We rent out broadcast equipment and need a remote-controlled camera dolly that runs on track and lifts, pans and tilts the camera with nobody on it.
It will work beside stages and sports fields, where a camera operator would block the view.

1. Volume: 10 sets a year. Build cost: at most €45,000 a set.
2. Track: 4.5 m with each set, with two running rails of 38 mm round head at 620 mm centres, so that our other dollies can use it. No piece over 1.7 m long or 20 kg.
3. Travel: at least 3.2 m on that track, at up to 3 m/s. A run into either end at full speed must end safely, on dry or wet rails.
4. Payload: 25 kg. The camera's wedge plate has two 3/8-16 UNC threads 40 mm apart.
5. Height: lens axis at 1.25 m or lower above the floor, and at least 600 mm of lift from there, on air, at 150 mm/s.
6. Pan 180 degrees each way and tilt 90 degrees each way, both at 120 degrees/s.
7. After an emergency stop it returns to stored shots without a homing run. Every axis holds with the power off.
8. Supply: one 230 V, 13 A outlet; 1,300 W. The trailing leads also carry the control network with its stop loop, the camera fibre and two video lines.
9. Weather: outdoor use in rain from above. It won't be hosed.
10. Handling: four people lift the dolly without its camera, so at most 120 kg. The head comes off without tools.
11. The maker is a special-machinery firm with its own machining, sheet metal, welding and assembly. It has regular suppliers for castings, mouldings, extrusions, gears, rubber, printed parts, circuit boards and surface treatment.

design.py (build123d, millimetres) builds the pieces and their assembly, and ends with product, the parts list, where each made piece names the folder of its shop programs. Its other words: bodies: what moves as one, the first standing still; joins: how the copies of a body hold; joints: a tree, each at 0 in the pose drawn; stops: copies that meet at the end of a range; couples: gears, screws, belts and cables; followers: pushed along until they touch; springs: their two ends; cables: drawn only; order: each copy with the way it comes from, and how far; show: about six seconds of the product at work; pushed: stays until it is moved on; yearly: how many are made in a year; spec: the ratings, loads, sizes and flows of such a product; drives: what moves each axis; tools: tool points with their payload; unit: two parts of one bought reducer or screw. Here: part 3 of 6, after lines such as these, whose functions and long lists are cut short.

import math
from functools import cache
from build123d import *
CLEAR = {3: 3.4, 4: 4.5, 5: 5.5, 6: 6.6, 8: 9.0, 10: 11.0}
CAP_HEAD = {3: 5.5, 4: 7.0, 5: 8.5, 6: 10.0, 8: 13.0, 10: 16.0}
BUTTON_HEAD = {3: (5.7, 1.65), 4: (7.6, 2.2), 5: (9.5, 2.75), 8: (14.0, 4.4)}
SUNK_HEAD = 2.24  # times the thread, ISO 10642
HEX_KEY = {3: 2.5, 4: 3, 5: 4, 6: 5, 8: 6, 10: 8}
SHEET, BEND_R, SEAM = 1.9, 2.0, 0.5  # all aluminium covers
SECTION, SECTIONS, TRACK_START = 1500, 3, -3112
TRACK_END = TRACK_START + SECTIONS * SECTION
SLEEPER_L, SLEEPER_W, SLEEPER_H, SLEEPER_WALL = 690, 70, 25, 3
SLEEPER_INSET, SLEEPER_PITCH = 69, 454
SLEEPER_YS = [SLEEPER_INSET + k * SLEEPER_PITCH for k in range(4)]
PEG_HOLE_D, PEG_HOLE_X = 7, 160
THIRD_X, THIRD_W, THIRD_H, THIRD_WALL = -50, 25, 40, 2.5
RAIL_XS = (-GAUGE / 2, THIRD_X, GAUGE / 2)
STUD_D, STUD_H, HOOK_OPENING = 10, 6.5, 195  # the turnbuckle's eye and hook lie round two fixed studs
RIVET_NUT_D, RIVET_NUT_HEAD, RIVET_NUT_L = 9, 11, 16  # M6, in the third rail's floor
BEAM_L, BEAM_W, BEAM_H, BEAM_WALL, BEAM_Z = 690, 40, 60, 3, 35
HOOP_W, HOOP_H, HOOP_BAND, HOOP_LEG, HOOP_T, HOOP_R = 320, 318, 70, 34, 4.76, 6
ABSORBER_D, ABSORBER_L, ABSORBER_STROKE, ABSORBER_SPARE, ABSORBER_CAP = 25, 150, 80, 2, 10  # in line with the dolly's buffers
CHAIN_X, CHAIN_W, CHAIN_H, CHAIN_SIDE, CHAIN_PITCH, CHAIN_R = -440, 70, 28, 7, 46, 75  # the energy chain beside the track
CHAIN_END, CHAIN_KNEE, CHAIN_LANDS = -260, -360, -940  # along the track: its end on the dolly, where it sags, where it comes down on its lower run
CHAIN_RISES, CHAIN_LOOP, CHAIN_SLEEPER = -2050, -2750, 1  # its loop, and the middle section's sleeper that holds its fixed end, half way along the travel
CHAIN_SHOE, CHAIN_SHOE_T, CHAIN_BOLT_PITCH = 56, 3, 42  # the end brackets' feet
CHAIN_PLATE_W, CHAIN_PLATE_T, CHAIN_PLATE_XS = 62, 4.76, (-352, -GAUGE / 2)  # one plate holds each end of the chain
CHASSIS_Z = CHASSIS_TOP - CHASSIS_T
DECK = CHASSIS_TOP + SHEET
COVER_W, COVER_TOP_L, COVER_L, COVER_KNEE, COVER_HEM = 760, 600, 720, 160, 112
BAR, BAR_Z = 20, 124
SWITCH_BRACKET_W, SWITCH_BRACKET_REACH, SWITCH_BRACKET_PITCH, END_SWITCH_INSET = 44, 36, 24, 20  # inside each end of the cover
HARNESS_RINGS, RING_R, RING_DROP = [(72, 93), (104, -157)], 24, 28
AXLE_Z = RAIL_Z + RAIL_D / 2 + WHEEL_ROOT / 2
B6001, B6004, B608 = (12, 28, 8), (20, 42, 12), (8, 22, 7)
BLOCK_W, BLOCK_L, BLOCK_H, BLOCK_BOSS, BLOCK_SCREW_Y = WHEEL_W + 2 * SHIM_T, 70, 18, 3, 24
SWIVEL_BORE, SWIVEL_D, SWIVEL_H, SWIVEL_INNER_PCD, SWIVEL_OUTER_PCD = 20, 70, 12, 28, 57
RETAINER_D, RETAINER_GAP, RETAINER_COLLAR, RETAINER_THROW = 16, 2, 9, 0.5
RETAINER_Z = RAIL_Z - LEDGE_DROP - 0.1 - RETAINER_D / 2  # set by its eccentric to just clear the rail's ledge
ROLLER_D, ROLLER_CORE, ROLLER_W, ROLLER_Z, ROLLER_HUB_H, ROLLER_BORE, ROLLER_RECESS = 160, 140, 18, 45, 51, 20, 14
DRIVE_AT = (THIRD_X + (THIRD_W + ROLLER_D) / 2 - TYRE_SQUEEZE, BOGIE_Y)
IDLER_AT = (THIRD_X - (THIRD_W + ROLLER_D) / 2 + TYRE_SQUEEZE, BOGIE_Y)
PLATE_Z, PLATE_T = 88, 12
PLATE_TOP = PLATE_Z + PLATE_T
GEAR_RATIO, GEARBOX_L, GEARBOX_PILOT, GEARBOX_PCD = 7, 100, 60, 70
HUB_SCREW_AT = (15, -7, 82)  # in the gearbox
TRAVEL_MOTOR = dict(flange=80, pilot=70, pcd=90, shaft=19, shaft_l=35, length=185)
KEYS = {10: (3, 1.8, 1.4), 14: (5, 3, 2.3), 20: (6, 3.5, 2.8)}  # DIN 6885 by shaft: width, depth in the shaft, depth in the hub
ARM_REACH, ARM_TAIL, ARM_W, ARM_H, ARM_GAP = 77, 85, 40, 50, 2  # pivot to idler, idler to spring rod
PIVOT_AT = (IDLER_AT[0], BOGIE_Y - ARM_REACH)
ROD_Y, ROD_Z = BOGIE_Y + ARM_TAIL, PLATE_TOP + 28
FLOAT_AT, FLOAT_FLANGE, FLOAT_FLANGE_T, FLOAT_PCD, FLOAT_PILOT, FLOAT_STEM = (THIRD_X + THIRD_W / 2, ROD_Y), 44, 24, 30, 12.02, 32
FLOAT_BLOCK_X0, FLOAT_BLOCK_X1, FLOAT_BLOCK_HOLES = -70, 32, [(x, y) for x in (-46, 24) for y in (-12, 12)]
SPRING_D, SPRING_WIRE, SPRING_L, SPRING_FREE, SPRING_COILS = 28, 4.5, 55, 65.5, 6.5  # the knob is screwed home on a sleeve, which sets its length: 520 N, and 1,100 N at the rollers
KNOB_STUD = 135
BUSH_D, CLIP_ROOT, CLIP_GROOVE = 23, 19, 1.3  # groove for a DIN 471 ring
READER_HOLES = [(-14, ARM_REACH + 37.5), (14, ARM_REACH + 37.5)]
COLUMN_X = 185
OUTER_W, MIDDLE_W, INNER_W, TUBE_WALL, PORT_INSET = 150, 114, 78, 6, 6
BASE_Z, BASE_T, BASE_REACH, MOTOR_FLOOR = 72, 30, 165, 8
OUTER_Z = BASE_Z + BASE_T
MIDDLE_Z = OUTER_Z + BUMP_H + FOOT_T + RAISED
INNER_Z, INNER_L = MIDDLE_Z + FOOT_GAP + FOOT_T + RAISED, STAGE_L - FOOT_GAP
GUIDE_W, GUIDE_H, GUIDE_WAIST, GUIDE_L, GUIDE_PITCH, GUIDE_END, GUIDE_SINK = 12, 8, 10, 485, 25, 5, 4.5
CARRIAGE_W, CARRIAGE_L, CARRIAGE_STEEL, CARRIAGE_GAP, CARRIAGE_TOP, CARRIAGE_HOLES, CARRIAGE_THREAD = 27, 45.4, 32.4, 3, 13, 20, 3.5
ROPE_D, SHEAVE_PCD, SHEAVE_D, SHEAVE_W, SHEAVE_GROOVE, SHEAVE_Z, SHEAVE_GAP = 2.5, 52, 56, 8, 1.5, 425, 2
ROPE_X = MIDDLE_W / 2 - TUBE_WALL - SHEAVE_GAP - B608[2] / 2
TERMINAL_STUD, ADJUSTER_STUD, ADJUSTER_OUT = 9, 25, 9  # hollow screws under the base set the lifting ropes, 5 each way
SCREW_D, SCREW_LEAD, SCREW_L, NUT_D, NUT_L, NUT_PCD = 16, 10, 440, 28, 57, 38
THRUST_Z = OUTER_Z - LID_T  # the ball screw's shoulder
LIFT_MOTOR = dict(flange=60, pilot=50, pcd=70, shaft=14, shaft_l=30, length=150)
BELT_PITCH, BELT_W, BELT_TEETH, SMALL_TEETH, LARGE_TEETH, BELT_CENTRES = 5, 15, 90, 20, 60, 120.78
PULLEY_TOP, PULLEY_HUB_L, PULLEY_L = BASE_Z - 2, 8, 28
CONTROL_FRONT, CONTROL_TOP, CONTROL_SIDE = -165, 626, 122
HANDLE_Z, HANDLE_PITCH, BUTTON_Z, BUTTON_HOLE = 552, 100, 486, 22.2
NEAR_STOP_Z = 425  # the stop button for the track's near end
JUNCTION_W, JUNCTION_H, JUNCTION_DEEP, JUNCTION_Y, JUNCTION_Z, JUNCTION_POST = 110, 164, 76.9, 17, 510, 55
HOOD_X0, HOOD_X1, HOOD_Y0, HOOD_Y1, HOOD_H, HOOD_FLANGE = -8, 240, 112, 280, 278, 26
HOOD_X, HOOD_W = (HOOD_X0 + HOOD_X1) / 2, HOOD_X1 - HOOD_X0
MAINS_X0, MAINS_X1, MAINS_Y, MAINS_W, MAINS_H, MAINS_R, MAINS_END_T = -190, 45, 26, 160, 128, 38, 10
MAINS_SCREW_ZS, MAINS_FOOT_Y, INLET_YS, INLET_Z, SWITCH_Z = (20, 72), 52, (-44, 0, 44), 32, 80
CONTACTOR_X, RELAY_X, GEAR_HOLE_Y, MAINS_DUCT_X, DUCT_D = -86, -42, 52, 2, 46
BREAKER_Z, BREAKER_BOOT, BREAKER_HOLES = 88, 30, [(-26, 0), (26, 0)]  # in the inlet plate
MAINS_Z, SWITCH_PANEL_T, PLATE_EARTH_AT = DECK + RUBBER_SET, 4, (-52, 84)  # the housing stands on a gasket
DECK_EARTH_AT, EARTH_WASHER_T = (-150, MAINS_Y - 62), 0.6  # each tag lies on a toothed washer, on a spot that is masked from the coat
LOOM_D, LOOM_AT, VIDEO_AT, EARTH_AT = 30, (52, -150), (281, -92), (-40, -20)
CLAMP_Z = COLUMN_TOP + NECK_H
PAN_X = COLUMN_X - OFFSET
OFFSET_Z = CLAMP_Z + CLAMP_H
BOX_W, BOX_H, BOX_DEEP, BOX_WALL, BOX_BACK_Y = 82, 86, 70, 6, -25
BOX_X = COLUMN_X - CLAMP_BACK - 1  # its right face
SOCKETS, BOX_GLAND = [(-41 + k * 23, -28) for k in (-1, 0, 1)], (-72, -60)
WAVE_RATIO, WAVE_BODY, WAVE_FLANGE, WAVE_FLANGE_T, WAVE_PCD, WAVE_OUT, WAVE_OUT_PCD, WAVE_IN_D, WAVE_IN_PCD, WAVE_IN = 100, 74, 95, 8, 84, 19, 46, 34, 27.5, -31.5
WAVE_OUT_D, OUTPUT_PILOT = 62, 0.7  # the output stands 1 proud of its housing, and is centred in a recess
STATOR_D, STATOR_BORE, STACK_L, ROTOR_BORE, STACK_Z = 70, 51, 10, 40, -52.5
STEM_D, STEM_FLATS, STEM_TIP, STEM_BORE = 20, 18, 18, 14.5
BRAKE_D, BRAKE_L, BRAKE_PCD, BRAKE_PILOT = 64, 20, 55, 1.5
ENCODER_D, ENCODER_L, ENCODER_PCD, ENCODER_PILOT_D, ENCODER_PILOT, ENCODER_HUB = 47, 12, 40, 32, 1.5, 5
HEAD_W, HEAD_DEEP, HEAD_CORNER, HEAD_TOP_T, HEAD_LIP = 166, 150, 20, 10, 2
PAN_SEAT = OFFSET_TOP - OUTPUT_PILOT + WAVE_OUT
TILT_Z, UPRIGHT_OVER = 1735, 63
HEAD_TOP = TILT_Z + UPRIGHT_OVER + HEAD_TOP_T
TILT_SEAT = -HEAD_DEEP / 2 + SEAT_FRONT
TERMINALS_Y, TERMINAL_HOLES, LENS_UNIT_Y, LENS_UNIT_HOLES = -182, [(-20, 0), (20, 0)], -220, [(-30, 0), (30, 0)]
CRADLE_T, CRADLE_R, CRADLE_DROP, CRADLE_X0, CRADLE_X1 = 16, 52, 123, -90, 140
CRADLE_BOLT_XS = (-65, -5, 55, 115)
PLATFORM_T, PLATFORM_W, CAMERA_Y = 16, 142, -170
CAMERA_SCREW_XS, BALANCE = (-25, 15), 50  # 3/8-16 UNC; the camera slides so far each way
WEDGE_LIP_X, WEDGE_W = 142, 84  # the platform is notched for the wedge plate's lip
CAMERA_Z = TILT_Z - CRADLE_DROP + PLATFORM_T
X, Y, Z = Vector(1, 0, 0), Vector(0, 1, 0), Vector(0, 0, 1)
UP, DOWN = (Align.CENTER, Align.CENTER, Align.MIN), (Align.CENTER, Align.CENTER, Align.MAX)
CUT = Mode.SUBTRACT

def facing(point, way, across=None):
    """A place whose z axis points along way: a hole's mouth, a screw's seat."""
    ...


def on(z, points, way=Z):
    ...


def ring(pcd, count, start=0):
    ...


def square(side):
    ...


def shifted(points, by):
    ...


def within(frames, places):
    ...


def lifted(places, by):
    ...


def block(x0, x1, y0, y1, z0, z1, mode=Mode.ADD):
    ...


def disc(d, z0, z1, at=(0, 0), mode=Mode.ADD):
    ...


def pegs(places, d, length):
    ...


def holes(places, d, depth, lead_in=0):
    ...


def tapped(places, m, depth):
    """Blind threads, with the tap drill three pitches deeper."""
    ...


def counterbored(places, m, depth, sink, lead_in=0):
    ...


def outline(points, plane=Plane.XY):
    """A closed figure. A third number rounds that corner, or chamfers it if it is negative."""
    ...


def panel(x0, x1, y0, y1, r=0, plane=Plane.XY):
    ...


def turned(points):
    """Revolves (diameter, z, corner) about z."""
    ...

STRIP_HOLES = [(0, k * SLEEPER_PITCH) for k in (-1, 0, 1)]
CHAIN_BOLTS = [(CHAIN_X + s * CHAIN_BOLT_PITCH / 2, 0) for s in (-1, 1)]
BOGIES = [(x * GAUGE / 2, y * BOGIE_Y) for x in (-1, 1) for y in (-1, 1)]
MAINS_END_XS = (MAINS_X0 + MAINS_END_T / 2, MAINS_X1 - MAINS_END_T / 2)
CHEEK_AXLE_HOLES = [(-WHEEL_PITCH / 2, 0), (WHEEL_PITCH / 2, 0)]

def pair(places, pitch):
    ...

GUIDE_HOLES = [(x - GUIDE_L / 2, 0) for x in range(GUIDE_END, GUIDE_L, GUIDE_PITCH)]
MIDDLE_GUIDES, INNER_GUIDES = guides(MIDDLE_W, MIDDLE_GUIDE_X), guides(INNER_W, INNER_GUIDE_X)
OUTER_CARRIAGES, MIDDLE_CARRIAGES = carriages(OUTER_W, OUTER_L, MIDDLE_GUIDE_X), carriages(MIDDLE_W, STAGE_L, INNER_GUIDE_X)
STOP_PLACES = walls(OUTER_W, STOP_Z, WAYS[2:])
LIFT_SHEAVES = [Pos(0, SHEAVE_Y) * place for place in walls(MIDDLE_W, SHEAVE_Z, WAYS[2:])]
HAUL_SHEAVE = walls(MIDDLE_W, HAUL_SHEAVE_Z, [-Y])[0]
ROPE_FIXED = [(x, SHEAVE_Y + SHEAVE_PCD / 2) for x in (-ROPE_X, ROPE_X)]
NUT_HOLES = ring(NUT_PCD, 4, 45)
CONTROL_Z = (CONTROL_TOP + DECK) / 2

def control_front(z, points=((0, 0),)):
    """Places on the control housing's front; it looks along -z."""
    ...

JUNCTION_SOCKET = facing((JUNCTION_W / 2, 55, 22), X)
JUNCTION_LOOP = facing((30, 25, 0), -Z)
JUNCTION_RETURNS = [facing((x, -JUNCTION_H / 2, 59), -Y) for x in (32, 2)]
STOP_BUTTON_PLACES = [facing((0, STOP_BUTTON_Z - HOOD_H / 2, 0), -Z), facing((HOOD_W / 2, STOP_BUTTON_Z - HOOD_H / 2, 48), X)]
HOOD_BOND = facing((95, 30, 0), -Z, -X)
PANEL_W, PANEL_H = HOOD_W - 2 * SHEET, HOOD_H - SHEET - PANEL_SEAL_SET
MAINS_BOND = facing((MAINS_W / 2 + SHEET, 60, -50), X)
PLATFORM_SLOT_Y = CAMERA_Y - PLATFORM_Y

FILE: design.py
def make_camera_platform():
    with BuildPart() as platform:  # its edge y = 0 lies on the cheek
        notch, y0, y1 = WEDGE_LIP_X - BALANCE - 2, PLATFORM_SLOT_Y - WEDGE_W / 2 - 7, PLATFORM_SLOT_Y + WEDGE_W / 2 + 7
        extrude(outline([(CRADLE_X0, 0), (CRADLE_X0, -PLATFORM_W, 12), (CRADLE_X1, -PLATFORM_W, 8), (CRADLE_X1, y0, 3), (notch, y0, 7), (notch, y1, 7), (CRADLE_X1, y1, 3), (CRADLE_X1, 0)]), PLATFORM_T)
        with BuildSketch():
            with Locations((sum(CAMERA_SCREW_XS) / 2, PLATFORM_SLOT_Y)):
                SlotCenterToCenter(CAMERA_SCREW_XS[1] - CAMERA_SCREW_XS[0] + 2 * BALANCE, 10)
        extrude(amount=PLATFORM_T, mode=CUT)
        for y in (PLATFORM_SLOT_Y - 52, PLATFORM_SLOT_Y + 22):
            extrude(panel(CRADLE_X0 + 16, notch - 12, y, y + 28, 7), PLATFORM_T - 5, mode=CUT)
        tapped([facing((x, 0, PLATFORM_T / 2), Y) for x in CRADLE_BOLT_XS], 6, 18)
    return platform.part


# ================================================================ standard parts
def hexagon(across, z0, z1, mode=Mode.ADD):
    with BuildSketch(Plane.XY.offset(z0)) as flats:
        RegularPolygon(across / 2, 6, major_radius=False)
    extrude(flats.sketch, z1 - z0, mode=mode)


@cache
def make_screw(standard, m, length):
    with BuildPart() as screw:
        tip = [(m, -length, -0.1 * m), (0, -length)]
        if standard == "ISO4762":
            top, key = m, HEX_KEY[m]
            turned([(0, top), (CAP_HEAD[m], top, -0.1 * m), (CAP_HEAD[m], 0), (m, 0), *tip])
        elif standard == "ISO7380":
            (d, top), key = BUTTON_HEAD[m], 0.62 * m
            turned([(0, top), (0.45 * d, top), (0.9 * d, 0.45 * top), (d, 0.15 * top), (d, 0), (m, 0), *tip])
        elif standard == "ISO10642":
            top, key = 0, 0.62 * m
            turned([(0, 0), (SUNK_HEAD * m, 0), (m, -0.62 * m), *tip])
        else:
            top, key = 0, m / 2
            turned([(0, 0), (m, 0), *tip])
        hexagon(key, top - 0.45 * m, top, CUT)
    return screw.part


def make_nut(m, across, high):
    with BuildPart() as nut:
        hexagon(across, 0, high)
        disc(m, 0, high, mode=CUT)
    return nut.part


def make_flange_nut():
    with BuildPart() as nut:  # DIN 6923 M6
        disc(14.2, 0, 1.2)
        hexagon(10, 0, 6)
        disc(6, 0, 6, mode=CUT)
    return nut.part


def make_rivet_nut():
    with BuildPart() as nut:  # drawn before it is set: its neck then folds to a collar behind the wall
        sunk = (RIVET_NUT_HEAD - RIVET_NUT_D) / 2
        turned([(7, 0), (RIVET_NUT_HEAD, 0), (RIVET_NUT_D, -sunk), (RIVET_NUT_D, -RIVET_NUT_L, -0.4), (6, -RIVET_NUT_L), (6, 7 - RIVET_NUT_L), (7, 7 - RIVET_NUT_L)])
    return nut.part


def make_harness_ring():
    with BuildPart() as eye:  # one looks through it along x
        turned([(0, -10), (5, -10, -0.5), (5, 0), (10, 0), (10, RING_DROP - RING_R, -1), (0, RING_DROP - RING_R)])
        with Locations(facing((0, 0, RING_DROP), X, Z)):
            add(revolve(panel(RING_R - 2, RING_R + 2, -2, 2, 1.6, Plane.XZ), Axis.Z, mode=Mode.PRIVATE))
    return eye.part


def make_ring(bore, d, high):
    """Washers, shims and circlips."""
    with BuildPart() as washer:
        disc(d, 0, high)
        disc(bore, 0, high, mode=CUT)
    return washer.part


def make_dowel(d, length):
    with BuildPart() as pin:
        turned([(0, 0), (d, 0, -0.8), (d, length, -0.8), (0, length)])
    return pin.part


def make_circlip():
    with BuildPart() as clip:
        with BuildSketch():
            with Locations((0, 0.5)):
                Circle(11.6)
            with Locations((0, -10.5)):
                Rectangle(11.6, 5)
            Circle(CLIP_ROOT / 2, mode=CUT)
            Rectangle(3.6, 15, align=(Align.CENTER, Align.MAX), mode=CUT)
            with Locations((-3.8, -10.9), (3.8, -10.9)):
                Circle(1, mode=CUT)
        extrude(amount=1.2)
    return clip.part


def make_bearing_inner(size):
    with BuildPart() as race:
        bore, d, w = size
        turned([(bore, 0, -0.3), (bore + 0.32 * (d - bore), 0), (bore + 0.32 * (d - bore), w), (bore, w, -0.3)])
    return race.part


def make_bearing_outer(size):
    with BuildPart() as race:  # with its balls and seals
        bore, d, w = size
        inside, rim = bore + 0.32 * (d - bore) + 0.1, d - 0.2 * (d - bore)
        turned([(inside, 0.3), (rim, 0.3), (rim, 0), (d, 0, -0.3), (d, w, -0.3), (rim, w), (rim, w - 0.3), (inside, w - 0.3)])
    return race.part


def make_earth_tag():
    with BuildPart() as tag:
        disc(10, 0, 1)
        block(0, 10, -2.5, 2.5, 0, 1)
        pegs([facing((9, 0, 2.5), X)], 5, 10)
        disc(5.3, 0, 1, mode=CUT)
    return tag.part


def make_standoff(m, across, length, stud):
    with BuildPart() as post:
        hexagon(across, 0, length)
        disc(m, -stud, 0)
        disc(m, length - 2 * m - 1, length, mode=CUT)
    return post.part


def make_clinch_nut():
    with BuildPart() as nut:
        turned([(4, -0.9), (5.4, -0.9), (5.4, 0), (7.9, 0), (7.9, 2), (4, 2)])
    return nut.part


def make_gland(m, bore, stud):
    with BuildPart() as gland:
        hexagon(m + 5, 0, 5)
        turned([(bore, -stud), (m, -stud), (m, 0), (m + 3, 0), (m + 3, 0.4 * m + 12, 4), (bore, 0.4 * m + 12)])
    return gland.part


INLET_COLLAR, INLET_NOSE, PLUG_LENGTH = 4, 12, 52


def make_inlet(m):
    with BuildPart() as inlet:  # screwed into its panel; the plug's nut screws onto its nose; its pins are left out
        hexagon(m + 4, 0, INLET_COLLAR)
        turned([(0, -12), (m, -12), (m, INLET_COLLAR + INLET_NOSE, -0.5), (m - 5, INLET_COLLAR + INLET_NOSE), (m - 5, INLET_COLLAR), (0, INLET_COLLAR)])
        block(m / 2 - 3.5, m / 2 - 2, -1, 1, INLET_COLLAR, INLET_COLLAR + INLET_NOSE - 1)  # key
    return inlet.part


def make_plug(m, bore):
    with BuildPart() as plug:  # as it sits on its inlet
        nut, mouth = INLET_COLLAR + 2, INLET_COLLAR + INLET_NOSE
        turned([(m, nut), (m + 5, nut, -0.5), (m + 5, mouth + 6, -1), (m, mouth + 6), (m, PLUG_LENGTH - 10), (bore + 4, PLUG_LENGTH), (bore, PLUG_LENGTH), (bore, mouth + 10), (0, mouth + 10), (0, mouth), (m, mouth)])
    return plug.part


def make_tape(length, width, thickness):
    with BuildPart() as tape:  # as thick as it is before it is squeezed
        Box(length, width, thickness, align=UP)
    return tape.part


def make_duct_bush():
    with BuildPart() as bush:
        turned([(DUCT_D - 6, 2, 1), (DUCT_D + 6, 2, 1), (DUCT_D + 6, 0), (DUCT_D, 0), (DUCT_D, -20, -0.5), (DUCT_D - 6, -20, 1.5)])
    return bush.part


def make_socket():
    with BuildPart() as socket:  # M12, keyed
        turned([(0, -14), (12, -14), (12, 0), (18, 0), (18, 3), (14, 3), (14, 10, -0.5), (9, 10), (9, 2), (0, 2)])
        block(3.5, 5, -0.8, 0.8, 2, 9)
    return socket.part


SENSOR_L = 56


def make_proximity_switch(ahead):
    with BuildPart() as switch:  # M12 x 1; it senses along -z
        disc(12, -ahead, SENSOR_L - ahead)
        disc(9, SENSOR_L - ahead, SENSOR_L + 6 - ahead)
    return switch.part


def make_panel_head(d, high, neck=0):
    """The front of a 22 mm button or switch."""
    with BuildPart() as head:
        disc(22, -22, 0)
        disc(27, 0, neck or high - 1)
        turned([(0, neck), (d, neck), (d, high, min(4, high / 3)), (0, high)])
    return head.part


def make_contact_block():
    with BuildPart() as contacts:
        block(-15, 15, -20, 20, -44, 0)
        disc(22, -22, 0, mode=CUT)
    return contacts.part


def make_buffer(d, high, m, stud, thread=0):
    with BuildPart() as buffer:
        turned([(0, -stud), (m, -stud), (m, 0), (d, 0), (d, high, 2), (0, high)])
        if thread:
            disc(m, high - thread, high, mode=CUT)
    return buffer.part


# ================================================================ bought units
def make_turnbuckle():
    with BuildPart() as buckle:  # its eye stays on the near stud; slackened, its hook swings off the far one
        reach = SLEEPER_INSET - 0.2
        for s in (-1, 1):
            disc(22, 0, 6, (0, s * reach))
            pegs([facing((0, s * 14, 6.5), Y * s)], 5, 30)
            block(-2.5, 2.5, s * 42, s * reach, 0.5, 6)
        extrude(outline([(-4, -35), (4, -35), (10, -24, 4), (10, 24, 4), (4, 35), (-4, 35), (-10, 24, 4), (-10, -24, 4)], Plane.XY.offset(1.5)), 10)  # it turns between the two sleepers
        for s in (-1, 1):
            block(s * 3, s * 6, -23, 23, 0, 14, CUT)
            disc(STUD_D + 0.4, 0, 14, (0, s * reach), CUT)
        block(-3, 3, -14, 14, 0, 14, CUT)
        with Locations(Pos(0, reach) * Rot(0, 0, HOOK_OPENING)):
            Box(14, STUD_D + 0.2, 14, align=(Align.MIN, Align.CENTER, Align.MIN), mode=CUT)
    return buckle.part


ABSORBER_ROD, ABSORBER_PISTON = 8, 10


def make_absorber_body():
    with BuildPart() as body:  # its threaded barrel ends on z = 0, the rod looks along +z
        turned([(0, -ABSORBER_L), (ABSORBER_D, -ABSORBER_L, -1), (ABSORBER_D, 0, -1), (ABSORBER_ROD + 0.1, 0), (ABSORBER_ROD + 0.1, -20), (16.1, -20),
                (16.1, -20 - ABSORBER_PISTON - ABSORBER_STROKE), (0, -20 - ABSORBER_PISTON - ABSORBER_STROKE)])
    return body.part


def make_absorber_rod():
    with BuildPart() as rod:  # its spring holds it out
        tip = ABSORBER_STROKE + ABSORBER_CAP
        turned([(0, -20 - ABSORBER_PISTON), (16, -20 - ABSORBER_PISTON), (16, -20), (ABSORBER_ROD, -20), (ABSORBER_ROD, tip - ABSORBER_CAP + 1), (22, tip - ABSORBER_CAP + 1), (22, tip, -1), (0, tip)])
    return rod.part


ANCHOR_Y = TRACK_START + SECTION + SLEEPER_YS[CHAIN_SLEEPER]
CHAIN_PLATES = [Pos(0, CHAIN_END + CHAIN_SHOE / 2, DECK), Pos(0, ANCHOR_Y, SLEEPER_H - SLEEPER_WALL - CHAIN_PLATE_T)]


@cache
def chain_path():
    """The chain's middle line, from the dolly to the fixed end, at x = 0."""
    high, floor = DECK + CHAIN_PLATE_T + CHAIN_H / 2, CHAIN_H / 2
    glide, top, fixed = floor + CHAIN_H, floor + 2 * CHAIN_R, ANCHOR_Y - CHAIN_PLATE_W / 2 - CHAIN_PITCH / 2
    with BuildLine(Plane.YZ) as path:
        FilletPolyline((CHAIN_END, high), (CHAIN_KNEE, high), (CHAIN_LANDS, glide), (CHAIN_RISES, glide), (CHAIN_LOOP + 150, top), (CHAIN_LOOP, top), radius=400)
        ThreePointArc((CHAIN_LOOP, top), (CHAIN_LOOP - CHAIN_R, floor + CHAIN_R), (CHAIN_LOOP, floor))
        Line((CHAIN_LOOP, floor), (fixed, floor))
    return path.wire()


def chain_run(keep):
    """The links above or below the plane in which the upper run glides on the lower."""
    path = chain_path()
    count = round(path.length / CHAIN_PITCH)
    pins = [Vector(p.Y, p.Z) for p in (path @ (k / count) for k in range(count + 1))]
    links = [((a + b) / 2, (b - a).normalized(), (b - a).length) for a, b in zip(pins, pins[1:])]
    h, upper = CHAIN_H / 2 - 0.5, keep == Keep.TOP
    edge = lambda side: [tuple(p)[:2] for (middle, way, long), pin in zip(links, pins[1:]) for out in [Z.cross(way) * side]
                         for p in (middle + way * (5 - long / 2) + out * h, middle + way * (long / 2 - 5) + out * h, pin + out * (h - 5))][:-1]
    ends = lambda k, side: [tuple(pins[k] + Z.cross(links[k][1]) * (side * h))[:2]]
    band = ends(0, 1) + edge(1) + ends(-1, 1) + ends(-1, -1) + edge(-1)[::-1] + ends(0, -1)
    for x in (-CHAIN_W / 2, CHAIN_W / 2 - CHAIN_SIDE):
        extrude(outline(band, Plane.YZ.offset(x)), CHAIN_SIDE)
    split(bisect_by=Plane.XY.offset(CHAIN_H + (0.2 if upper else -0.2)), keep=keep)
    bars = [(middle + Z.cross(way) * (side * (h - 2)), way) for middle, way, _ in links for side in (-1, 1)]
    with Locations(*[facing((0, at.X, at.Y), (0, -way.Y, way.X)) for at, way in bars if (at.Y - CHAIN_H) * (1 if upper else -1) > 2 + 6 * abs(way.Y)]):
        Box(CHAIN_W - 2, 12, 3)


def chain_foot(plate, y0):
    """The foot of an end bracket, from y0 on."""
    y, z = plate.position.Y, plate.position.Z + CHAIN_PLATE_T
    block(-CHAIN_W / 2, CHAIN_W / 2, y0, y + CHAIN_SHOE / 2, z, z + CHAIN_SHOE_T)
    holes(on(z + CHAIN_SHOE_T, shifted(CHAIN_BOLTS, (-CHAIN_X, y))), CLEAR[5], CHAIN_SHOE_T)


def make_chain_upper_run():
    with BuildPart() as run:
        chain_run(Keep.TOP)
        z = DECK + CHAIN_PLATE_T
        for s in (-1, 1):
            block(s * CHAIN_W / 2, s * (CHAIN_W / 2 - CHAIN_SIDE), CHAIN_END, CHAIN_END + CHAIN_SHOE, z, z + CHAIN_H)
        chain_foot(CHAIN_PLATES[0], CHAIN_END)
    return run.part


def make_chain_lower_run():
    with BuildPart() as run:  # it hangs on its plate
        chain_run(Keep.BOTTOM)
        end = (chain_path() @ 1).Y
        for s in (-1, 1):
            block(s * CHAIN_W / 2, s * (CHAIN_W / 2 - CHAIN_SIDE), end, ANCHOR_Y - CHAIN_PLATE_W / 2 - 1, 0, CHAIN_H - 1)
        chain_foot(CHAIN_PLATES[1], end)
    return run.part


def make_swivel_outer():
    with BuildPart() as race:
        turned([(42, 0), (SWIVEL_D, 0, -0.5), (SWIVEL_D, SWIVEL_H, -0.5), (42, SWIVEL_H)])
        counterbored(on(0, ring(SWIVEL_OUTER_PCD, 6), -Z), 3, SWIVEL_H, 3.3)
    return race.part


def make_swivel_inner():
    with BuildPart() as race:
        turned([(SWIVEL_BORE, 0, -0.5), (41.9, 0), (41.9, SWIVEL_H), (SWIVEL_BORE, SWIVEL_H, -0.5)])
        holes(on(SWIVEL_H, ring(SWIVEL_INNER_PCD, 6)), 3, SWIVEL_H)
    return race.part


def make_retainer_roller():
    with BuildPart() as roller:  # KRE16, its roller and stud as one piece
        with Locations((RETAINER_THROW, 0)):
            add(revolve(outline([(0, 0), (5.5, 0), (5.5, -0.6), (RETAINER_D / 2, -0.6, -0.5), (RETAINER_D / 2, -11.6, -0.5), (5.5, -11.6), (5.5, -12.2), (0, -12.2)], Plane.XZ), Axis.Z, mode=Mode.PRIVATE))
        disc(RETAINER_COLLAR, 0, 7)
        disc(6, 0, 16, (RETAINER_THROW, 0))
    return roller.part


def make_servo_motor(flange, pilot, pcd, shaft, shaft_l, length, hole):
    with BuildPart() as motor:  # the shaft looks along -z; windings, brake and encoder follow each other upward
        half = flange / 2
        extrude(panel(-half, half, -half, half, 4), 8)
        extrude(panel(-half, half, -half, half, -0.3 * flange), length - 28)
        disc(0.86 * flange, 0, length)
        disc(pilot, -3, 0)
        for z in (length - 60, length - 16):  # plugs for power with brake, and for the encoder
            pegs([facing((half - 8, 0, z), X)], 16, 24)
        holes(on(8, ring(pcd, 4, 45)), hole, 8)
        disc(0.5 * flange + 0.6, 4, length - 36, mode=CUT)
        disc(shaft + 0.2, -3, 4, mode=CUT)
    return motor.part


def make_key(shaft, z, length):
    with BuildPart() as key:  # it lies on the +x side of its shaft
        width, sunk, _ = KEYS[shaft]
        block(shaft / 2 - sunk, shaft / 2 - sunk + width, -width / 2, width / 2, z, z + length)
    return key.part


def key_top(shaft):
    return shaft / 2 - KEYS[shaft][1] + KEYS[shaft][0]


ROLLER_KEY, SCREW_KEY, MOTOR_KEY = (ROLLER_BORE, ROLLER_Z + 21 - PLATE_TOP, 25), (10, PULLEY_TOP - 21 - THRUST_Z, 20), (LIFT_MOTOR["shaft"], -28.5, 20)


def make_servo_rotor(flange, shaft, shaft_l, length, key=None, **rest):
    with BuildPart() as rotor:
        disc(shaft, -shaft_l, 5)
        disc(0.5 * flange, 4.1, length - 36.1)
        if key:
            add(make_key(*key), mode=CUT)
    return rotor.part


def make_gearbox_case():
    with BuildPart() as case:
        disc(80, 0, 62)
        extrude(panel(-40, 40, -40, 40, 4, Plane.XY.offset(62)), GEARBOX_L - 62)
        disc(GEARBOX_PILOT, -3, 0)
        disc(25.2, -3, 20, mode=CUT)
        disc(56.2, 20, 60, mode=CUT)
        disc(36.2, 60, GEARBOX_L, mode=CUT)
        disc(49, 71, GEARBOX_L, mode=CUT)
        holes([facing(HUB_SCREW_AT, Y)], 10, 40)  # way in for the key
        disc(TRAVEL_MOTOR["pilot"], GEARBOX_L - 4, GEARBOX_L, mode=CUT)
        holes(on(0, ring(GEARBOX_PCD, 4, 45), -Z) + on(GEARBOX_L, ring(TRAVEL_MOTOR["pcd"], 4, 45)), 6, 14)
    return case.part


SHAFT_END = ROLLER_Z + ROLLER_RECESS + 1 - PLATE_TOP


def make_gearbox_output():
    with BuildPart() as shaft:  # with the planet carrier
        turned([(0, SHAFT_END), (ROLLER_BORE, SHAFT_END, -0.5), (ROLLER_BORE, -4), (25, -4), (25, 20.1), (56, 20.1), (56, 59.8), (0, 59.8)])
        add(make_key(*ROLLER_KEY), mode=CUT)
        disc(6, SHAFT_END, SHAFT_END + 16, mode=CUT)
    return shaft.part


def make_gearbox_input():
    with BuildPart() as hub:  # the sun gear's clamping hub
        turned([(0, 60.1), (36, 60.1), (36, 72), (48, 72), (48, GEARBOX_L - 8), (0, GEARBOX_L - 8)])
        disc(TRAVEL_MOTOR["shaft"], GEARBOX_L - TRAVEL_MOTOR["shaft_l"] - 1, GEARBOX_L, mode=CUT)
        block(0, 25, -0.75, 0.75, 66, GEARBOX_L, CUT)
        holes([facing(HUB_SCREW_AT, Y)], 9.5, 20)
        holes([facing(HUB_SCREW_AT, -Y)], CLEAR[5], 7)
        holes([facing(HUB_SCREW_AT, -Y)], 5, 30)
    return hub.part


def make_pivot_bush():
    with BuildPart() as bush:
        turned([(20, -ARM_GAP), (30, -ARM_GAP), (30, 0), (BUSH_D, 0), (BUSH_D, 13, -0.3), (20, 13)])
    return bush.part


def make_pinch_spring():
    return make_ring(SPRING_D - 2 * SPRING_WIRE, SPRING_D, SPRING_L)


def make_star_knob():
    with BuildPart() as knob:
        disc(8, -KNOB_STUD, 0)
        disc(18, 0, 14)
        turned([(0, 14), (50, 14, 3), (50, 30, 4), (0, 30)])
        holes(on(30, ring(58, 7)), 16, 16)
    return knob.part


def make_way_encoder_ring():
    with BuildPart() as wheel:
        disc(40.7, 0, 10)
        disc(27, 0, 18)
        disc(15, 0, 18, mode=CUT)
        holes([facing((13.5, 0, 14), X)], 4, 13.5)
    return wheel.part


def make_way_encoder_reader():
    with BuildPart() as reader:  # in the idler arm's place
        extrude(panel(-17.5, 17.5, ARM_REACH + 20.6, ARM_REACH + 45.6, 1.5), 10)
        holes(on(10, READER_HOLES), CLEAR[3], 10)
    return reader.part


SCREW_END = PULLEY_TOP - PULLEY_L - THRUST_Z
LOCK_NUT_H = 7


def make_ball_screw():
    with BuildPart() as screw:
        thread = -2 * B6001[2] - LOCK_NUT_H - 2
        turned([(0, SCREW_END), (10, SCREW_END, -0.5), (10, thread), (B6001[0], thread), (B6001[0], 0), (SCREW_D, 0), (SCREW_D, SCREW_L, -1), (0, SCREW_L)])
        add(make_key(*SCREW_KEY), mode=CUT)
    return screw.part


def make_ball_nut():
    with BuildPart() as nut:
        turned([(SCREW_D + 0.1, -10), (48, -10, -0.5), (48, 0), (NUT_D, 0), (NUT_D, NUT_L - 10, -0.5), (SCREW_D + 0.1, NUT_L - 10)])
        holes(on(0, NUT_HOLES), CLEAR[5], 10)
    return nut.part


def make_lock_nut():
    with BuildPart() as nut:
        turned([(12, 0), (17, 0), (21, -2), (21, -LOCK_NUT_H), (12, -LOCK_NUT_H)])
        holes(on(-2, ring(21, 4)), 3, LOCK_NUT_H)
    return nut.part


BELT_RADII = [teeth * BELT_PITCH / (2 * math.pi) for teeth in (LARGE_TEETH, SMALL_TEETH)]
BELT_LEAN = math.asin((BELT_RADII[0] - BELT_RADII[1]) / BELT_CENTRES)
BELT_LAND, BELT_BACK = 0.57, 1.17  # HTD 5M


def belt_point(s, out):
    """The point s along the pitch line and out from it; the screw's pulley turns about the origin, the motor's at +x."""
    (big, small), run = BELT_RADII, BELT_CENTRES * math.cos(BELT_LEAN)
    wrap, angle = small * (math.pi - 2 * BELT_LEAN), math.pi / 2 - BELT_LEAN
    if s < run:
        x, r, along = 0, big, s
    elif s < run + wrap:
        x, r, along, angle = BELT_CENTRES, small, 0, angle - (s - run) / small
    elif s < 2 * run + wrap:
        x, r, along, angle = BELT_CENTRES, small, s - run - wrap, -angle
    else:
        x, r, along, angle = 0, big, 0, -angle - (s - 2 * run - wrap) / big
    return x + (r + out) * math.cos(angle) + along * math.sin(angle), (r + out) * math.sin(angle) - along * math.cos(angle)

def make_lift_belt():
    tooth = [(-1.5, 0), (-1.2, 1.2), (-0.55, 1.85), (0.55, 1.85), (1.2, 1.2), (1.5, 0)]
    with BuildPart() as belt:
        with BuildSketch(Plane.XY.offset(-BELT_W / 2)):
            big, small = (r + BELT_BACK for r in BELT_RADII)
            s, c = math.sin(BELT_LEAN), math.cos(BELT_LEAN)
            Circle(big)
            with Locations((BELT_CENTRES, 0)):
                Circle(small)
            add(outline([(big * s, big * c), (BELT_CENTRES + small * s, small * c), (BELT_CENTRES + small * s, -small * c), (big * s, -big * c)]))
            add(outline([belt_point((k + 0.5) * BELT_PITCH + u, -BELT_LAND - h) for k in range(BELT_TEETH) for u, h in tooth]), mode=CUT)
        extrude(amount=BELT_W)
    return belt.part


def make_pulley(teeth, bore, hub):
    with BuildPart() as pulley:  # the hub's end lies on z = 0, the teeth below
        d = teeth * BELT_PITCH / math.pi - 2 * BELT_LAND
        top, low = -PULLEY_HUB_L - 1.5, 1.5 - PULLEY_L
        turned([(bore, 0), (hub, 0), (hub, -PULLEY_HUB_L), (d + 5, -PULLEY_HUB_L), (d + 5, top), (d, top), (d, low), (d + 5, low), (d + 5, -PULLEY_L), (bore, -PULLEY_L)])
        x, y = belt_point((25.5 if teeth == SMALL_TEETH else 70.5) * BELT_PITCH, 0)
        first = math.degrees(math.atan2(y, x - BELT_CENTRES * (teeth == SMALL_TEETH)))
        holes(on(top, ring(d - 0.9, teeth, first)), 3.4, top - low)
        width, _, deep = KEYS[bore]
        block(0, bore / 2 + deep, -width / 2, width / 2, -PULLEY_L, 0, CUT)
        holes([facing((hub / 2, 0, -PULLEY_HUB_L / 2), X)], 4, hub / 2)  # its set screw bears on the key
    return pulley.part


def make_guide_rail():
    with BuildPart() as rail:
        w, waist = GUIDE_W / 2, GUIDE_WAIST / 2
        half = [(w, 0), (w, 4.5), (waist, 5.5), (w, 6.5), (w, GUIDE_H)]
        extrude(outline(half + [(-y, z) for y, z in half[::-1]], Plane.YZ), GUIDE_L / 2, both=True)
        holes(on(GUIDE_H, GUIDE_HOLES), 3.5, GUIDE_H)
        holes(on(GUIDE_H, GUIDE_HOLES), 6, GUIDE_SINK)
    return rail.part


def make_guide_carriage():
    with BuildPart() as carriage:  # a steel block between two end caps; its balls are left out
        w, waist, y = GUIDE_W / 2 + 0.05, GUIDE_WAIST / 2 + 0.05, CARRIAGE_W / 2
        block(-CARRIAGE_STEEL / 2, CARRIAGE_STEEL / 2, -y, y, CARRIAGE_GAP, CARRIAGE_TOP)
        block(-CARRIAGE_L / 2, CARRIAGE_L / 2, 0.3 - y, y - 0.3, CARRIAGE_GAP, CARRIAGE_TOP - 0.3)
        half = [(w, 0), (w, 4.5), (waist, 5.5), (w, 6.5), (w, GUIDE_H + 0.05)]
        extrude(outline(half + [(-y, z) for y, z in half[::-1]], Plane.YZ), CARRIAGE_L, both=True, mode=CUT)
        holes(on(CARRIAGE_TOP, square(CARRIAGE_HOLES)), 3, CARRIAGE_THREAD)
    return carriage.part


def make_rope_terminal():
    with BuildPart() as terminal:
        disc(5, -TERMINAL_STUD, 0)
        hexagon(6, 0, 8)
        disc(5.5, 8, 26)
        disc(ROPE_D, 10, 26, mode=CUT)
    return terminal.part


def make_rope_adjuster():
    with BuildPart() as screw:  # the rope goes in by a slit, and its swaged stop bears on the head: drawn as one piece
        disc(8, -ADJUSTER_STUD, 0)
        hexagon(13, 0, 5)
        disc(6, 5, 15)
        disc(ROPE_D + 0.5, -ADJUSTER_STUD, 10, mode=CUT)
    return screw.part


def make_unit(w, l, h, points, m, lugs=None):
    """A closed electrical unit on z = 0, with threads in its base, or with lugs (their width and length) for screws from above."""
    with BuildPart() as unit:
        extrude(panel(-w / 2, w / 2, -l / 2, l / 2, 2), h)
        block(2 - w / 2, w / 2 - 2, l / 2 - 11, l / 2, h - 9, h, CUT)  # ledge for its plugs
        count = max(int(w / 14), 1)
        for k in range(count):
            x = (k + 0.5 - count / 2) * 12
            block(x - 5, x + 5, l / 2 - 10, l / 2 - 1, h - 9, h - 1)
        if lugs:
            extrude(panel(-lugs[0] / 2, lugs[0] / 2, -lugs[1] / 2, lugs[1] / 2, 2), 3)
            holes(on(3, points), CLEAR[m], 3)
        else:
            holes(on(0, points, -Z), m, 7)
    return unit.part


def make_circuit_breaker():
    with BuildPart() as breaker:  # it lies behind its panel; the sealed rocker stands through
        add(make_unit(66, 50, 55, BREAKER_HOLES, 4))
        turned([(0, -14), (BREAKER_BOOT, -14, 3), (BREAKER_BOOT, 0), (0, 0)])
    return breaker.part


def make_handle():
    with BuildPart() as handle:
        with BuildLine(Plane.XZ) as path:
            FilletPolyline((-HANDLE_PITCH / 2, 0), (-HANDLE_PITCH / 2, 32), (HANDLE_PITCH / 2, 32), (HANDLE_PITCH / 2, 0), radius=14)
        with BuildSketch(Pos(-HANDLE_PITCH / 2, 0)):
            Circle(6)
        sweep(path=path.wire())
        holes(pair([facing((0, 0, 0), -Z)], HANDLE_PITCH), 5, 11)
    return handle.part


def make_clamping_lever():
    with BuildPart() as lever:
        disc(8, -65, 0)
        turned([(0, 0), (14, 0), (14, 8), (18, 8), (18, 26, 3), (0, 26)])
        extrude(outline([(0, -6), (-62, -12, 3), (-63, -4, 3), (0, 6)], Plane.XY.offset(16)), 9)
    return lever.part


def make_wave_housing():
    with BuildPart() as case:
        turned([(26.9, -25.5), (WAVE_BODY, -25.5, -0.8), (WAVE_BODY, 0), (WAVE_FLANGE, 0), (WAVE_FLANGE, WAVE_FLANGE_T), (WAVE_BODY, WAVE_FLANGE_T), (WAVE_BODY, WAVE_OUT - 1, -0.8), (WAVE_OUT_D + 0.2, WAVE_OUT - 1), (WAVE_OUT_D + 0.2, 2.2), (26.9, 2.2)])
        holes(on(WAVE_FLANGE_T, ring(WAVE_PCD, 12)), 3.5, WAVE_FLANGE_T)
    return case.part


def make_wave_output():
    with BuildPart() as flange:
        turned([(26.2, 2.3), (WAVE_OUT_D, 2.3, -0.5), (WAVE_OUT_D, WAVE_OUT, -0.2), (26.2, WAVE_OUT)])
        holes(on(WAVE_OUT, ring(WAVE_OUT_PCD, 8)), 4, 6)
    return flange.part


def make_wave_input():
    with BuildPart() as shaft:
        turned([(21, WAVE_IN), (WAVE_IN_D, WAVE_IN), (WAVE_IN_D, -25.6), (26, -25.6), (26, WAVE_OUT + 1, -0.5), (21, WAVE_OUT + 1)])
        holes(on(WAVE_IN, ring(WAVE_IN_PCD, 6), -Z), 3, 4.5)
    return shaft.part


def make_stator_windings():
    with BuildPart() as coils:  # potted in the slots, with their end turns
        turned([(STATOR_BORE, -4.5), (64, -4.5, 2), (64, 0), (60, 0), (60, STACK_L), (64, STACK_L), (64, STACK_L + 4.5, 2), (STATOR_BORE, STACK_L + 4.5)])
    return coils.part


def make_brake_body():
    with BuildPart() as body:
        turned([(STEM_D + 2, 0), (BRAKE_D, 0), (BRAKE_D, -BRAKE_L, -0.5), (ENCODER_PILOT_D + 0.03, -BRAKE_L), (ENCODER_PILOT_D + 0.03, 2 - BRAKE_L), (STEM_D + 2, 2 - BRAKE_L), (STEM_D + 2, -6.6), (48, -6.6), (48, -2.4), (STEM_D + 2, -2.4)])
        holes(on(0, ring(BRAKE_PCD, 3, 90)), CLEAR[3], BRAKE_L)
        holes(on(-BRAKE_L, ring(ENCODER_PCD, 2), -Z), 3, 6)
    return body.part


def make_brake_disc():
    with BuildPart() as lining:
        with BuildSketch(Plane.XY.offset(-6.5)):
            Circle((STEM_D + 0.1) / 2)
            Rectangle(STEM_FLATS + 0.1, 2 * STEM_D, mode=Mode.INTERSECT)
        hole = extrude(amount=4, mode=Mode.PRIVATE)
        disc(47, -6.5, -2.5)
        add(hole, mode=CUT)
    return lining.part


def make_axis_encoder():
    with BuildPart() as case:
        turned([(27, ENCODER_PILOT), (ENCODER_PILOT_D, ENCODER_PILOT, -0.3), (ENCODER_PILOT_D, 0), (ENCODER_D, 0), (ENCODER_D, -ENCODER_L, -0.5), (27, -ENCODER_L)])
        holes(on(0, ring(ENCODER_PCD, 2)), CLEAR[3], ENCODER_L)
    return case.part


ENCODER_SET_SCREW = facing((13, 0, -ENCODER_HUB / 2), X)


def make_encoder_ring():
    with BuildPart() as hub:
        turned([(STEM_TIP, -ENCODER_HUB), (26, -ENCODER_HUB), (26, ENCODER_L), (STEM_TIP, ENCODER_L)])
        holes([ENCODER_SET_SCREW], 3, 13)
    return hub.part


def make_terminal_strip():
    with BuildPart() as row:  # its brass tubes and their screws are left out
        block(-29.5, 29.5, -9.5, 9.5, 0, 5)
        for x in range(-25, 26, 10):
            block(x - 2, x + 2, -9.5, 9.5, 0, 9)
            pegs(on(0, [(x, -6.5), (x, 6.5)]), 6, 15.5)
        holes(on(5, TERMINAL_HOLES), 3.2, 5)
    return row.part


# ================================================================ the camera; x along the lens, z up from the platform
LENS_Z, FINDER_LUG = 104, 8
FINDER_SCREW = facing((145, 14 + FINDER_LUG, 214), Y)


def along_lens(d, x0, x1, y=0, z=LENS_Z, mode=Mode.ADD):
    with Locations(facing((x0, y, z), X)):
        Cylinder(d / 2, x1 - x0, align=UP, mode=mode)


def make_wedge_plate():
    with BuildPart() as plate:
        extrude(outline([(-96, 0), (WEDGE_LIP_X, 0), (WEDGE_LIP_X, -22, 3), (166, -22, 3), (166, 20), (150, 30), (-96, 30, 4)], Plane.XZ), WEDGE_W / 2, both=True)
        block(-80, 120, -42, -39, 8, 22, CUT)
        for y in (-30, 30):
            along_lens(15, 160, 222, y, -10)
        along_lens(22, 160, 200, 0, 10)
        along_lens(8, -112, -90, -20, 20)
        along_lens(22, -130, -112, -20, 20)
        holes(on(0, [(x, 0) for x in CAMERA_SCREW_XS], -Z), 9.5, 12)
    return plate.part


def make_camera_body():
    with BuildPart() as body:
        extrude(outline([(-104, 30, 6), (8, 30), (30, 52, 20), (112, 56, 20), (128, 30), (158, 30, 6), (176, 62, 10), (176, 166, 10), (130, 186, 10), (-104, 184, 10)], Plane.XZ), 56, both=True)
        chamfer(body.faces().filter_by(Axis.Y).edges(), 4)
        extrude(outline([(-42, 84, 4), (116, 84, 4), (112, 170, 10), (-34, 178, 10)], Plane.XZ.offset(50)), 12)  # side door
        extrude(outline([(136, 84, 4), (170, 84, 4), (170, 160, 6), (134, 170, 6)], Plane.XZ.offset(50)), 10)
        extrude(panel(-34, 22, 48, 76, 3, Plane.XZ.offset(50)), 9)
        block(6, 38, -62, -60, 120, 140, CUT)
        block(8, 52, -62, -61, 146, 170, CUT)
        block(-54, -48, -56, -53, 30, 186, CUT)  # seam to the fibre adaptor
        for z in (60, 90, 120, 150):
            pegs([facing((-78, -52, z), -Y)], 16, 10)
        extrude(outline([(2, 182), (30, 240, 10), (152, 242, 6), (156, 172), (134, 182), (134, 226, 6), (42, 226, 6), (26, 182)], Plane.XZ), 14, both=True)  # handle
        pegs([Pos(-44, 0, 180)], 14, 34)
        along_lens(22, -128, -100, 0, 168)
        along_lens(20, -118, -100, 0, 140)
        along_lens(78, 170, 182)
        along_lens(48, 174, 182, mode=CUT)  # B4 lens mount
        holes([FINDER_SCREW * Pos(0, 0, -FINDER_LUG)], 5, 14)
    return body.part


def make_zoom_lens():
    with BuildPart() as lens:
        with Locations(facing((182, 0, LENS_Z), X)):
            add(revolve(outline([(0, -7), (24, -7), (24, 0), (31, 0), (31, 30), (35, 30), (35, 66), (33, 66), (33, 78), (39, 80), (39, 118), (37, 118), (37, 140), (0, 140)], Plane.XZ), Axis.Z, mode=Mode.PRIVATE))
        extrude(outline([(188, 66, 8), (258, 66, 8), (258, 128, 8), (188, 146, 14)], Plane.XZ.offset(24)), 34)  # zoom and focus servos
        loft([panel(-w, w, LENS_Z - h, LENS_Z + h, r, Plane.YZ.offset(x)) for x, w, h, r in ((316, 44, 42, 38), (332, 58, 51, 24), (390, 62, 51, 14))], ruled=True)
        loft([panel(-w, w, LENS_Z - h, LENS_Z + h, r, Plane.YZ.offset(x)) for x, w, h, r in ((336, 38, 36, 32), (390, 58, 47, 11))], ruled=True, mode=CUT)
    return lens.part


def make_viewfinder():
    with BuildPart() as finder:
        extrude(outline([(156, 184, 5), (214, 184, 8), (222, 216, 8), (184, 252, 10), (156, 236, 5)], Plane.XZ.offset(-84)), 98)
        block(137, 170, 14, 14 + FINDER_LUG, 196, 230)
        block(153, 170, 14, 40, 196, 230)
        extrude(panel(78, 150, 192, 222, 8, Plane.XZ.offset(-44)), 28)
        way = Vector(-0.8, 0, 0.6)
        pegs([facing((172, 62, 218), way, Y)], 38, 50)
        pegs([facing(Vector(172, 62, 218) + way * 44, way, Y)], 50, 48)
        counterbored([FINDER_SCREW * Pos(0, 0, 70)], 5, 70 + FINDER_LUG, 70)
    return finder.part


def make_microphone():
    with BuildPart() as microphone:
        with Locations(facing((168, -38, 200), X)):
            add(revolve(outline([(0, 0), (14, 0), (14, 34), (22, 36, 6), (22, 104, 14), (0, 104)], Plane.XZ), Axis.Z, mode=Mode.PRIVATE))
        block(172, 196, -30, -14, 192, 210)
    return microphone.part


def make_camera_screw():
    with BuildPart() as screw:  # 3/8-16 UNC
        turned([(0, 7), (24, 7, -1), (24, 0), (9.5, 0), (9.5, -26, -1), (0, -26)])
        block(-12, 12, -1, 1, 4, 7, CUT)
    return screw.part


# ================================================================ where every copy stands
STARTS = [TRACK_START + k * SECTION for k in range(SECTIONS)]
SEAMS = STARTS[1:]
SLEEPERS = [start + y for start in STARTS for y in SLEEPER_YS]
AT_SEAM = [seam + s * SLEEPER_INSET for seam in SEAMS for s in (-1, 1)]
BEAMS = [Pos(0, TRACK_START, BEAM_Z) * Rot(0, 0, 180), Pos(0, TRACK_END, BEAM_Z)]
HOOPS = within(BEAMS, [Pos(0, BEAM_W / 2, BEAM_H)])
LUGS = within(BEAMS, [facing((x, BEAM_W - BEAM_WALL - 2, BEAM_H), -Y) for x in RAIL_XS[::2]])
ABSORBER_NOSE = (BEAM_W - HOOP_LEG) / 2 + BUTTON_HEAD[8][1] + ABSORBER_CAP + ABSORBER_SPARE  # the bumper meets the hoop just before the rods bottom
ABSORBERS = within(BEAMS, [facing((x, ABSORBER_NOSE, BAR_Z - BEAM_Z), -Y) for x in RAIL_XS[::2]])
STRIPS = [Pos(-PEG_HOLE_X, y, SLEEPER_H) for y in (SLEEPERS[1], SLEEPERS[-2])]
ANCHOR_SCREW = (RAIL_XS[0], ANCHOR_Y)
THIRD_NUTS = on(SLEEPER_H, [(THIRD_X, y) for y in SLEEPERS], -Z)
TRUCKS = [Pos(x, y) * Rot(0, 0, 180 * (x < 0)) for x, y in BOGIES]  # their +x looks outward
OUTER_CHEEKS = within(TRUCKS, [facing((BLOCK_W / 2, 0, AXLE_Z), X, Y)])
INNER_CHEEKS = within(TRUCKS, [facing((-BLOCK_W / 2, 0, AXLE_Z), -X, -Y)])
WHEELS = within(TRUCKS, [facing((0, y, AXLE_Z), X) for y, _ in CHEEK_AXLE_HOLES])
RETAINERS = within(OUTER_CHEEKS, [Pos(0, RETAINER_Z - AXLE_Z)])
WHEEL_SIDES = within(WHEELS, [Pos(), Rot(180, 0, 0)])
BUFFERS = [facing((x, s * COVER_L / 2, BAR_Z), Y * s) for s in (-1, 1) for x in RAIL_XS[::2]]
SWITCH_BRACKETS = [Pos(-PEG_HOLE_X, s * (COVER_L / 2 - SHEET), PLATE_Z) * Rot(0, 0, 90 + 90 * s) for s in (-1, 1)]
END_SWITCHES = within(SWITCH_BRACKETS, [Pos(0, END_SWITCH_INSET)])
GEARBOX = Pos(*DRIVE_AT, PLATE_TOP)
ROLLERS = [Pos(*at, ROLLER_Z) for at in (DRIVE_AT, IDLER_AT)]
ARM = Pos(*PIVOT_AT, PLATE_TOP + ARM_GAP)
SPRING_SEAT = facing((PIVOT_AT[0] - ARM_W / 2, ROD_Y, ROD_Z), -X)
FLOAT, PIVOT = Pos(*FLOAT_AT, PLATE_TOP), Pos(*PIVOT_AT, PLATE_TOP)
SLEEVE_L = FLOAT_AT[0] + FLOAT_BLOCK_X0 - SPRING_SEAT.position.X + SPRING_L
OUTER, MIDDLE, INNER, BASE = (Pos(COLUMN_X, 0, z) for z in (OUTER_Z, MIDDLE_Z, INNER_Z, BASE_Z))
GUIDES = within([MIDDLE], MIDDLE_GUIDES) + within([INNER], INNER_GUIDES)
CARRIAGES = within([OUTER], OUTER_CARRIAGES) + within([MIDDLE], MIDDLE_CARRIAGES)
STOPS = within([OUTER], STOP_PLACES)
HAUL_POST = OUTER * facing((0, -ROPE_X, 0), -Y)
ADJUSTERS = within([BASE], [facing((x, y, 0), -Z, Y) for x, y in ROPE_FIXED])
SHEAVE_WALLS = within([MIDDLE], [*LIFT_SHEAVES, HAUL_SHEAVE])
SHEAVES = lifted(SHEAVE_WALLS, -TUBE_WALL - SHEAVE_GAP - B608[2])
THRUST = Pos(COLUMN_X, 0, THRUST_Z) * Rot(0, 0, 90)
LIFT_MOTOR_AT = Pos(COLUMN_X, -BELT_CENTRES, BASE_Z + MOTOR_FLOOR)
PULLEYS = [Pos(COLUMN_X, y, PULLEY_TOP) * Rot(0, 0, turn) for y, turn in ((0, 90), (-BELT_CENTRES, -90))]
CONTROL = facing((COLUMN_X, CONTROL_FRONT, CONTROL_Z), Y, -X)
JUNCTION = facing((COLUMN_X + OUTER_W / 2 + JUNCTION_DEEP, JUNCTION_Y, JUNCTION_Z), -X, -Y)
HOOD = facing((HOOD_X, HOOD_Y1, DECK + HOOD_H / 2), -Y)
PANEL = facing((HOOD_X, HOOD_Y0, DECK + PANEL_H / 2), Y, -X)
INLET, SWITCH_END = (facing((x, MAINS_Y, MAINS_Z), X, Y) for x in MAINS_END_XS)
CLAMP = Pos(COLUMN_X, 0, CLAMP_Z)
OFFSET_ARM = Pos(PAN_X, 0, OFFSET_Z)
BOX = facing((BOX_X, BOX_BACK_Y, OFFSET_Z), -Y)
PAN, TILT = facing((PAN_X, 0, PAN_SEAT), -Z), facing((PAN_X, TILT_SEAT, TILT_Z), -Y)
DRIVES = [PAN, TILT]
TOP = Pos(PAN_X, 0, HEAD_TOP - HEAD_TOP_T)
CHEEK = TILT * Pos(0, 0, WAVE_OUT - OUTPUT_PILOT)
CAMERA = Pos(PAN_X, CAMERA_Y, CAMERA_Z)
MAINS_COVER = facing(((MAINS_X0 + MAINS_X1) / 2, MAINS_Y, MAINS_Z), X, Y)
BREAKER = INLET * Pos(0, BREAKER_Z, MAINS_END_T / 2)
BONDS = [MAINS_COVER * MAINS_BOND, HOOD * HOOD_BOND]
BOND_SPOTS = within(BONDS, [facing((0, 0, -SHEET), -Z)])
END_PLATE_INSIDES = [INLET * Pos(0, 0, MAINS_END_T / 2), SWITCH_END * facing((0, 0, -MAINS_END_T / 2), -Z, -X)]
EARTH_SPOTS = [facing((*EARTH_AT, CHASSIS_Z), -Z), *BOND_SPOTS, Pos(*DECK_EARTH_AT, DECK),
               INLET * facing((*PLATE_EARTH_AT, MAINS_END_T / 2), Z, -Y), SWITCH_END * facing((*PLATE_EARTH_AT, -MAINS_END_T / 2), -Z, -Y)]
EARTH_TAGS = lifted(EARTH_SPOTS, EARTH_WASHER_T)
INLETS = within([INLET], on(-MAINS_END_T / 2, [(x, INLET_Z) for x in INLET_YS], -Z))
HEAD_INLET = BOX * facing((0, BOX_GLAND[1], BOX_BACK_Y - BOX_GLAND[0]), X)
STOP_BUTTONS = within([HOOD], STOP_BUTTON_PLACES) + within([CONTROL], control_front(NEAR_STOP_Z))
LIFT_BUTTON = within([CONTROL], control_front(BUTTON_Z))
MAIN_SWITCH = [SWITCH_END * Pos(0, SWITCH_Z, MAINS_END_T / 2)]
JUNCTION_SOCKETS = within([JUNCTION], [JUNCTION_SOCKET, JUNCTION_LOOP, *JUNCTION_RETURNS])

AT = {
    # track
    "Sleeper": [Pos(0, y) for y in SLEEPERS if y not in AT_SEAM],
    "Joint sleeper": [Pos(0, y) for y in AT_SEAM],
    "Running rail": [Pos(x, y, SLEEPER_H) for y in STARTS for x in RAIL_XS[::2]],
    "Third rail": [Pos(THIRD_X, y, SLEEPER_H) for y in STARTS],
    "Rail screw": on(SLEEPER_H - SLEEPER_WALL, [(x, y) for y in SLEEPERS for x in RAIL_XS[::2] if (x, y) != ANCHOR_SCREW], -Z),
    "Anchor screw": on(CHAIN_PLATES[1].position.Z, [ANCHOR_SCREW], -Z),
    "Limit strip": STRIPS,
    "Strip screw": within(STRIPS, on(-SLEEPER_WALL, STRIP_HOLES, -Z)),
    "Rivet nut": THIRD_NUTS,
    "Third rail screw": lifted(THIRD_NUTS, SLEEPER_WALL),
